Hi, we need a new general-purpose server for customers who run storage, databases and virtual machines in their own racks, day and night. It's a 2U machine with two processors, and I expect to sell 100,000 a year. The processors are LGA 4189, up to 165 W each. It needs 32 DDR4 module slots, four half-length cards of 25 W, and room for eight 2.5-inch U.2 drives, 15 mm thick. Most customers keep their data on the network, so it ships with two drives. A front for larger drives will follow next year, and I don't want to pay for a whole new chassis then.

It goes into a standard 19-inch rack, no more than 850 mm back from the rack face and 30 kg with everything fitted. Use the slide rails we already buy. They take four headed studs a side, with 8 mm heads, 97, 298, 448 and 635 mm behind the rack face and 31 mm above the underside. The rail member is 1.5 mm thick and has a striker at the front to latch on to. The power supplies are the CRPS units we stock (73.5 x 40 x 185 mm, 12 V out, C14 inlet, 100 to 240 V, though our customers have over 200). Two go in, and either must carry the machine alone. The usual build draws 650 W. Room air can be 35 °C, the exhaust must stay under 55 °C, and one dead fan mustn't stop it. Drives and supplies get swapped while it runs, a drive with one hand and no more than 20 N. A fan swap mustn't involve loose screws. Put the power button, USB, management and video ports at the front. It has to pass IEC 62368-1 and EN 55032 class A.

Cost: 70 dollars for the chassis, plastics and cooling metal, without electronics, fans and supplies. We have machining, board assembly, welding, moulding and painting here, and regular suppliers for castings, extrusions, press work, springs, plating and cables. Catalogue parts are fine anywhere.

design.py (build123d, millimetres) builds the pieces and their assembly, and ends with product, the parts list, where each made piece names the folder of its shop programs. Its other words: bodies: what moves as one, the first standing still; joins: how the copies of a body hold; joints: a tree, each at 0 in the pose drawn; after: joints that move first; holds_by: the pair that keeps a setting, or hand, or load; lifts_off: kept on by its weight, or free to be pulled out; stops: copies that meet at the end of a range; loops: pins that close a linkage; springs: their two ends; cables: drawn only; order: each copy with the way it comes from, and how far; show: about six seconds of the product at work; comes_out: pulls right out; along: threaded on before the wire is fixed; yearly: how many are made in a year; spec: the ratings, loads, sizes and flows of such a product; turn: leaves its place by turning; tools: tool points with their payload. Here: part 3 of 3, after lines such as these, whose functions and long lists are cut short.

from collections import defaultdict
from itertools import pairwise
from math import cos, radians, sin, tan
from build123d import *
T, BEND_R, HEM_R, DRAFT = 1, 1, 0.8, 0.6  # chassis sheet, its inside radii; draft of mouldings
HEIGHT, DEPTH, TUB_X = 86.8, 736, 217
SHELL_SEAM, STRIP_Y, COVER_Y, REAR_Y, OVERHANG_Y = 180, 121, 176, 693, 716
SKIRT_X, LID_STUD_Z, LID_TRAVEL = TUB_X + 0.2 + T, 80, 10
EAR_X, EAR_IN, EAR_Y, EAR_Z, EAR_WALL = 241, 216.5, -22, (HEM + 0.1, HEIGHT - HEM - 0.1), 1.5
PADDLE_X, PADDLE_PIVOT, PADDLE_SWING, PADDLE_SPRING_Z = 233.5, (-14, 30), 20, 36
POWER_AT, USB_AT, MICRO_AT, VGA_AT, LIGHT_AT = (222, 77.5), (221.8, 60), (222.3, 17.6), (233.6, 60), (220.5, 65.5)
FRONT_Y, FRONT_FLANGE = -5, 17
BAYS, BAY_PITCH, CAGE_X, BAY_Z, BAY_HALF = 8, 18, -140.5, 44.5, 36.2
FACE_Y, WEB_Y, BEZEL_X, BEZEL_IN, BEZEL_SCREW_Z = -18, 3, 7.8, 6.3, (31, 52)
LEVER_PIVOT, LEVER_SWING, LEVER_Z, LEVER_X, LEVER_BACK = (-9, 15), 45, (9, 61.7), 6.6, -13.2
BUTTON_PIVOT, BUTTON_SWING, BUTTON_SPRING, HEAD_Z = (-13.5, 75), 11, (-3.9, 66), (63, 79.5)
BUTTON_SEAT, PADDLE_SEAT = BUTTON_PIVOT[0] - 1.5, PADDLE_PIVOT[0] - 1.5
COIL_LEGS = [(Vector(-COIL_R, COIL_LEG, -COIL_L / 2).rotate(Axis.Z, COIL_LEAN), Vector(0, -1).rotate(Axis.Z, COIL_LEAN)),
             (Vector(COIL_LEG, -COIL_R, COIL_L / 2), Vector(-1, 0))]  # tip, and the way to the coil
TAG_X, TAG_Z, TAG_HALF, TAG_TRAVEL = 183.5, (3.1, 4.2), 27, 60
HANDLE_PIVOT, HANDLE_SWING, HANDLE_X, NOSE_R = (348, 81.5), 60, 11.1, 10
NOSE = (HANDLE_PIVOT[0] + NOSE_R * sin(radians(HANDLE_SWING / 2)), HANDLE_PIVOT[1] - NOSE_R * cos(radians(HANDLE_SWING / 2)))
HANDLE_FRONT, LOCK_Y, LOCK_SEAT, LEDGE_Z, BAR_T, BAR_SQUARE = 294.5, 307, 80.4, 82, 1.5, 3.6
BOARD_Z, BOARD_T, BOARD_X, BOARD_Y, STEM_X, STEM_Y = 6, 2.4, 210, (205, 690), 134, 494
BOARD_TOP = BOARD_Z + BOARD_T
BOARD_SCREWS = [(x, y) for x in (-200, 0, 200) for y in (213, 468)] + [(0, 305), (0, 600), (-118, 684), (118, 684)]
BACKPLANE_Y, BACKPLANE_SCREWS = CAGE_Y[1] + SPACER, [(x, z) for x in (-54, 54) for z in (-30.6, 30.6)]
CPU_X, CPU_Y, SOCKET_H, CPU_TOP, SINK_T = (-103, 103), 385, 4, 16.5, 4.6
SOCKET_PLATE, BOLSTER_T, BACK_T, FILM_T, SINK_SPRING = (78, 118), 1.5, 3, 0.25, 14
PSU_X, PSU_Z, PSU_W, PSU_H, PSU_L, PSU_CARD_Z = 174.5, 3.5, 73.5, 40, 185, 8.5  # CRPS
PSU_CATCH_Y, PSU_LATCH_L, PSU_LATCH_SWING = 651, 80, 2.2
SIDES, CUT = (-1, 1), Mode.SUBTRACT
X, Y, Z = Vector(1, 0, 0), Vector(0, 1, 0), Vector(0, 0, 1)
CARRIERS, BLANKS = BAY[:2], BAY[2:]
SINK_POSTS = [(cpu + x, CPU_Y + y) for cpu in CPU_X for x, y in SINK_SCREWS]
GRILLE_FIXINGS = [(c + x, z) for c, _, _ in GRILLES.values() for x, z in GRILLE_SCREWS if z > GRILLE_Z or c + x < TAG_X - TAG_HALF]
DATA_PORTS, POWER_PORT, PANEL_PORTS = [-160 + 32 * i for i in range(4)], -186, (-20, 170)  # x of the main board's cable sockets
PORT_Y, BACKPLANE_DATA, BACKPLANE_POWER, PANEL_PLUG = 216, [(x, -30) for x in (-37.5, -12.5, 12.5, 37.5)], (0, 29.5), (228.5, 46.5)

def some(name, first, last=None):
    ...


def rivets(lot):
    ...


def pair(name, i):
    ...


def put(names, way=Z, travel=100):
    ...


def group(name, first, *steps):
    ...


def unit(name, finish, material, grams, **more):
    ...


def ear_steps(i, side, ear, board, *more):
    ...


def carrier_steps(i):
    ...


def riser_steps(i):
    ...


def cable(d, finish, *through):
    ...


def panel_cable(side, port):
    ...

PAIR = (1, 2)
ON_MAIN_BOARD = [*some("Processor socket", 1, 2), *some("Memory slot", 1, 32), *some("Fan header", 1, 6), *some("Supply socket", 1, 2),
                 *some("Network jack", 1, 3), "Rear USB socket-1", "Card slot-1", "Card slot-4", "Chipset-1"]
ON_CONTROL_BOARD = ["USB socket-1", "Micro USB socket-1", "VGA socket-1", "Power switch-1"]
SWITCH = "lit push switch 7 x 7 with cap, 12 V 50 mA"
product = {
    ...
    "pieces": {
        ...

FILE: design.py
        "VGA socket": unit("DE-15 socket, flangeless, upright", "#55575c plastic", "PBT", 4),
        "Power switch": unit(SWITCH, "black plastic", "PA", 1),
        "Power button": unit(SWITCH, "#303034 plastic", "PC", 0.3)},

    "bodies": {
        "frame": [],
        **{f"carrier {i}": [f"{n}-{i}" for n in ("Carrier tray", "Carrier bezel", "Drive", "Lever pin", "Button pin", "Lever spring", "Button spring")]
           + pair("Bezel screw", i) + some("Drive screw", 4 * i - 3, 4 * i) for i in PAIR},
        **{f"lever {i}": [f"Carrier lever-{i}", *pair("Lever cheek", i), *pair("Lever rivet", i)] for i in PAIR},
        **{f"button {i}": [f"Release button-{i}"] for i in PAIR},
        **{f"paddle {i}": [f"Rack latch-{i}"] for i in PAIR},
        **{f"supply {i}": [f"Power supply-{i}", f"Supply board-{i}", f"Supply handle-{i}"] for i in PAIR},
        **{f"supply latch {i}": [f"Supply latch-{i}"] for i in PAIR},
        "cover": ["Cover-1", *some("Cover stud", 5, 12), "Latch housing-1", "Handle shaft-1"],
        "handle": ["Latch handle-1", "Nose pin-1"],
        "lock": ["Latch lock-1", "Lock bar-1", "Wave washer-1", "Plain washer-1", "Lock screw-1"],
        "strip": ["Cover strip-1", "Seam lip-2", *some("Cover stud", 1, 4)],
        "tag": ["Tag-1"],
        "power button": ["Power button-1"]},
    "joins": [
        *[[f"Rail stud-{i}", "Tub-1", "stake"] for i in range(1, 7)],
        *[[f"Front stud-{i}", "Front shell-1", "stake"] for i in PAIR],
        *[[f"Cover stud-{i}", "Cover strip-1" if i < 5 else "Cover-1", "stake"] for i in range(1, 13)],
        *[[name, "Tub-1", "press"] for name in some("Standoff", 1, len(BOARD_SCREWS))],
        *[[name, f"{sheet}-{i}", "press"] for i in PAIR
          for clinched, sheet in (("Cage standoff", "Cage half"), ("Riser standoff", "Riser cage"), ("Riser nut", "Riser cage")) for name in pair(clinched, i)],
        *[[name, "Fan cage-1", "press"] for name in some("Fan cage nut", 1, 6)],
        *[[name, "Rear wall-1", "press"] for name in some("Slot nut", 1, 4)],
        *[[name, "Main board-1", "solder"] for name in ON_MAIN_BOARD],
        *[[name, "Control board-1", "solder"] for name in ON_CONTROL_BOARD],
        *[[name, "Backplane-1", "solder"] for name in some("Drive socket", 1, BAYS)],
        *[[name, f"Riser board-{i}", "solder"] for i in PAIR for name in some("Card slot", 3 * i - 1, 3 * i)],
        *[[f"Memory module-{i}", f"Memory slot-{2 * i}", "snap"] for i in range(1, 17)],
        *[[name, f"Fan-{i}", "snap"] for i in range(1, 7) for name in pair("Fan mount", i)],
        *[[f"Fan housing-{i}", "Fan cage-1", "snap"] for i in range(1, 7)],
        *[[f"Drive blank-{i}", "Front wall-1", "snap"] for i in range(1, 7)],
        *[[f"Fin stack-{i}", f"Sink base-{i}", "solder"] for i in PAIR],
        *[[f"{pin}-{i}", f"Carrier bezel-{i}", "press"] for i in PAIR for pin in ("Lever pin", "Button pin")],
        ["Latch pin-1", "Left ear-1", "press"], ["Latch pin-2", "Right ear-1", "press"],
        ["Handle shaft-1", "Latch housing-1", "press"], ["Nose pin-1", "Latch handle-1", "press"], ["Latch housing-1", "Cover-1", "snap"],
        ["Seam lip-1", "Top panel-1", "weld"], ["Seam lip-2", "Cover strip-1", "weld"],  # a spot at each dimple and no seam
        ["Chipset sink-1", "Chipset-1", "glue"],  # thermal adhesive; it and the processors' grease have no thickness
        ["Air shroud-1", "Main board-1", "rests"]],  # it is also shut in by fan cage, fins and cover
    "joints": [
        *[joint for i, bay in zip(PAIR, CARRIERS) for joint in (
            {"name": f"carrier {i}", "type": "slide", "on": "frame", "moves": f"carrier {i}", "at": bay.position + BAY_Z * Z, "axis": -Y, "range": [0, 135],
             "comes_out": True, "after": {f"release {i}": BUTTON_SWING, f"lever {i}": LEVER_SWING}, "holds_by": [f"Lever cheek-{2 * i}", "Front wall-1"]},
            {"name": f"lever {i}", "type": "hinge", "on": f"carrier {i}", "moves": f"lever {i}", "at": (bay.position.X, *LEVER_PIVOT), "axis": X,
             "range": [0, LEVER_SWING], "after": {f"release {i}": BUTTON_SWING}, "holds_by": [f"Release button-{i}", f"Carrier lever-{i}"]},
            {"name": f"release {i}", "type": "hinge", "on": f"carrier {i}", "moves": f"button {i}", "at": (bay.position.X, *BUTTON_PIVOT), "axis": X,
             "range": [0, BUTTON_SWING]})],
        *[joint for i, side in zip(PAIR, SIDES) for joint in (
            {"name": f"rack latch {i}", "type": "hinge", "on": "frame", "moves": f"paddle {i}", "at": (side * PADDLE_X, *PADDLE_PIVOT), "axis": -X,
             "range": [0, PADDLE_SWING]},
            {"name": f"supply {i}", "type": "slide", "on": "frame", "moves": f"supply {i}", "at": (side * PSU_X, REAR_Y, PSU_Z), "axis": Y, "range": [0, 200],
             "comes_out": True, "after": {f"supply latch {i}": PSU_LATCH_SWING}, "holds_by": [f"Supply latch-{i}", f"Supply bay-{i}"]},
            # The supply's latch is a leaf that bends about its root and springs back
            {"name": f"supply latch {i}", "type": "hinge", "on": f"supply {i}", "moves": f"supply latch {i}",
             "at": (side * PSU_X + PSU_W / 2 - 0.4, REAR_Y - PSU_LATCH_L + 0.5, PSU_Z + PSU_H / 2), "axis": Z, "range": [0, PSU_LATCH_SWING]})],
        # Cover and strip are held down by their studs, and lift off only at the rear end of their slots
        {"name": "cover", "type": "slide", "on": "frame", "moves": "cover", "at": (0, COVER_Y, LID_STUD_Z), "axis": Y, "range": [0, LID_TRAVEL],
         "after": {"lock": 90}, "lifts_off": True},
        {"name": "handle", "type": "hinge", "on": "cover", "moves": "handle", "at": (0, *HANDLE_PIVOT), "axis": -X, "range": [0, HANDLE_SWING],
         "after": {"lock": 90}, "holds_by": ["Lock bar-1", "Latch housing-1"]},
        {"name": "lock", "type": "hinge", "on": "handle", "moves": "lock", "at": (0, LOCK_Y, HEIGHT), "axis": Z, "range": [0, 90],
         "holds_by": ["Wave washer-1", "Latch handle-1"]},
        {"name": "strip", "type": "slide", "on": "frame", "moves": "strip", "at": (0, STRIP_Y, LID_STUD_Z), "axis": Y, "range": [0, LID_TRAVEL],
         "after": {"lock": 90, "handle": HANDLE_SWING}, "lifts_off": True},
        {"name": "tag", "type": "slide", "on": "frame", "moves": "tag", "at": (TAG_X, FRONT_Y, TAG_Z[0]), "axis": -Y, "range": [0, TAG_TRAVEL]},
        {"name": "power", "type": "slide", "on": "frame", "moves": "power button", "at": (POWER_AT[0], EAR_Y, POWER_AT[1]), "axis": Y, "range": [0, 0.8]}],
    "loops": [{"between": ["frame", "handle"], "type": "slot", "at": (0, *NOSE), "axis": X, "along": Z}],
    "stops": [
        *[stop for i, ear in zip(PAIR, ("Left ear-1", "Right ear-1")) for stop in (
            {"joint": f"lever {i}", "at": LEVER_SWING, "between": [f"Carrier lever-{i}", f"Carrier bezel-{i}"]},
            {"joint": f"release {i}", "at": BUTTON_SWING, "between": [f"Release button-{i}", f"Carrier tray-{i}"]},
            {"joint": f"rack latch {i}", "at": PADDLE_SWING, "between": [f"Rack latch-{i}", ear]})],
        {"joint": "tag", "at": TAG_TRAVEL, "between": ["Tag-1", "Front wall-1"]},
        {"joint": "lock", "at": 90, "between": ["Lock bar-1", "Latch handle-1"]}],
    "springs": [
        *[spring for i, bay, side in zip(PAIR, CARRIERS, SIDES) for spring in (
            {"copy": f"Button spring-{i}", "from": [f"button {i}", (bay.position.X + BUTTON_SPRING[0], BUTTON_SEAT, BUTTON_SPRING[1])],
             "to": [f"carrier {i}", (bay.position.X + BUTTON_SPRING[0], WEB_Y, BUTTON_SPRING[1])]},
            {"copy": f"Lever spring-{i}", **{end: [f"{body} {i}", Vector(bay.position.X, *LEVER_PIVOT) + Vector(tip.Z, tip.X, tip.Y)]
                                             for end, body, (tip, _) in zip(("from", "to"), ("lever", "carrier"), COIL_LEGS)}},
            {"copy": f"Latch spring-{i}", "from": [f"paddle {i}", (side * PADDLE_X, PADDLE_SEAT, PADDLE_SPRING_Z)],
             "to": ["frame", (side * PADDLE_X, -T, PADDLE_SPRING_Z)]})],
        *[{"copy": f"Sink spring-{i}", "from": ["frame", (x, y, CPU_TOP + SINK_T)], "to": ["frame", (x, y, CPU_TOP + SINK_T + SINK_SPRING)]}
          for i, (x, y) in enumerate(SINK_POSTS, 1)]],
    "cables": [  # power and data cables end in latching plugs, and the ears' are flat ribbons, sleeved at the wall's edge; all are drawn round and bare
        *[cable(d, finish, ((CAGE_X + x, BACKPLANE_Y + BOARD_T + 8, BAY_Z + z), Y), ((port, PORT_Y - 25, 45), Y), ((port, PORT_Y, BOARD_TOP + 8), -Z))
          for d, finish, (x, z), port in [(6, "black rubber", BACKPLANE_POWER, POWER_PORT), *[(4, "#3a6ea5 plastic", *ends) for ends in zip(BACKPLANE_DATA, DATA_PORTS)]]],
        *[panel_cable(side, port) for side, port in zip(SIDES, PANEL_PORTS)]],
    "order": [
        {"put": ["Front shell-1"]}, put("Tub-1", Y, 200), put(some("Standoff", 1, len(BOARD_SCREWS)), -Z, 10),
        put(some("Rail stud", 1, 3) + ["Front stud-1"], -X, 10), put(some("Rail stud", 4, 6) + ["Front stud-2"], X, 10), put("Tag-1"),
        group("front", "Front wall-1", put(["Middle grille-1", "Right grille-1"], -Y, 20), put(some("Grille screw", 1, len(GRILLE_FIXINGS)), Y, 15)),
        put("@front"), put(rivets("front foot"), -Z, 10),
        *[group(f"cage {i}", f"Cage half-{i}", put(pair("Cage standoff", i), -Y, 10)) for i in PAIR],
        *[{"put": [f"@cage {i}"], "path": [50 * Y, 100 * Z]} for i in PAIR], put(rivets("cage left"), -X, 10),
        put("Divider-1"), put(rivets("cage right"), X, 10), put("Divider-2"),
        group("top", "Top panel-1", put("Seam lip-1", -Z, 10)), put("@top"), put(rivets("top"), Z, 10),
        put("Floor strap-1"), put(some("Supply bay", 1, 2)), group("rear", "Rear wall-1", put(some("Slot nut", 1, 4), X, 5)), put("@rear", Y, 50),
        put("Left ear core-1", -X, 30), put("Right ear core-1", X, 30),
        put(rivets("floor"), -Z, 10), put(rivets("left"), -X, 10), put(rivets("right"), X, 10),
        *ear_steps(1, -1, "Left ear", "Status board-1", put("Light pipe-1", Y, 25)),
        group("controls", "Control board-1", put([*ON_CONTROL_BOARD, "Power button-1"], -Y, 15)), *ear_steps(2, 1, "Right ear", "@controls"),
        group("backplane", "Backplane-1", put(some("Drive socket", 1, BAYS), -Y, 15)),
        {"put": ["@backplane"], "path": [30 * Y, 100 * Z]}, put(some("Backplane screw", 1, 4), Y, 30),
        group("main board", "Main board-1", put(ON_MAIN_BOARD, Z, 25), put(some("Insulator", 1, 2), -Z, 10), put(some("Back plate", 1, 2), -Z, 10),
              put(some("Bolster plate", 1, 2), Z, 25), put(some("Bolster screw", 1, 4), Z, 25), put("Chipset sink-1", Z, 25)),
        {"put": ["@main board"], "path": [-14 * Y, 100 * Z]}, put(some("Board screw", 1, len(BOARD_SCREWS))),
        put(some("Processor", 1, 2)), put(some("Processor carrier", 1, 2)),
        *[step for i in PAIR for step in (group(f"sink {i}", f"Sink base-{i}", put(f"Fin stack-{i}", Z, 10)), put(f"@sink {i}"))],
        put(some("Sink spring", 1, 8)), put(some("Sink screw", 1, 8)), put(some("Memory module", 1, 16)),
        group("fan cage", "Fan cage-1", put(some("Fan cage nut", 1, 3), X, 10), put(some("Fan cage nut", 4, 6), -X, 10),
              put("Latch post-1", Z, 30), put(rivets("post"), Z, 25)), put("@fan cage"),
        put(some("Fan cage screw", 1, 3), -X, 10), put(some("Fan cage screw", 4, 6), X, 10),
        *[step for i in range(1, 7) for step in (group(f"fan {i}", f"Fan housing-{i}", put(f"Fan-{i}", Y, 40), put(pair("Fan mount", i), -Y, 15)), put(f"@fan {i}"))],
        *[{"put": [name], "path": [-15 * Y, 50 * Z]} for name in some("Slot blank", 1, 4)], put(some("Slot screw", 1, 4), -X, 10),
        *riser_steps(1), *riser_steps(2), put("Air shroud-1"),
        *[put([f"{name}-{i}" for name in ("Power supply", "Supply board", "Supply latch", "Supply handle")], Y, 210) for i in PAIR],
        *carrier_steps(1), *carrier_steps(2), put(some("Drive blank", 1, 6), -Y, 80),
        group("strip", "Cover strip-1", put("Seam lip-2", -Z, 10), put(some("Cover stud", 1, 2), X, 10), put(some("Cover stud", 3, 4), -X, 10)),
        group("cover", "Cover-1", put(some("Cover stud", 5, 8), X, 10), put(some("Cover stud", 9, 12), -X, 10)),
        *[{"put": [name], "path": [(LID_TRAVEL - 1) * Y, 30 * Z]} for name in ("@strip", "@cover")],
        group("handle", "Latch handle-1", put("Nose pin-1", X, 20), put("Latch lock-1", Z, 10)),
        group("latch", "Latch housing-1", put("@handle", Z, 30) | {"turn": {"at": (0, *HANDLE_PIVOT), "axis": -X, "angle": HANDLE_SWING / 2}},
              put("Handle shaft-1", X, 30),
              put("Wave washer-1", -Z, 10), put("Lock bar-1", -Z, 10), put("Plain washer-1", -Z, 10), put("Lock screw-1", -Z, 10)), put("@latch", Z, 30)],
    "show": [
        {"move": {"power": 0.8}, "light": True, "seconds": 0.4}, {"move": {"power": 0, "release 2": BUTTON_SWING}, "seconds": 0.4},
        {"move": {"lever 2": LEVER_SWING}, "seconds": 0.6}, {"move": {"carrier 2": 100, "tag": TAG_TRAVEL}, "seconds": 1.2},
        {"move": {"lock": 90, "rack latch 1": PADDLE_SWING, "rack latch 2": PADDLE_SWING}, "seconds": 0.6},
        {"move": {"handle": HANDLE_SWING}, "seconds": 1}, {"move": {"carrier 2": 0, "tag": 0, "rack latch 1": 0, "rack latch 2": 0}, "seconds": 1.2},
        {"move": {"lever 2": 0, "handle": 0}, "seconds": 0.8}, {"move": {"release 2": 0, "lock": 0}, "seconds": 0.4}],
    "spec": {
        "size": [2 * EAR_X, None, HEIGHT], "volts": 230, "watts": 650,
        "mates": [["Right ear core-1", "rack 19 2U"], ["Drive-1", "drive 2.5"], ["Power supply-1", "CRPS"], ["Supply bay-2", "CRPS bay"],
                  ["Fan-1", "fan 60"], ["Memory module-1", "DIMM"], ["Network jack-1", "RJ45 jack"]],
        "swap": {"pull": -Y, "grip": "Rack latch-2", "release": "rack latch 2", "tools": False},  # both paddles are worked together
        "air": {"in": -Y, "watts": 650, "rise": 15, "inlet": 35}},
}
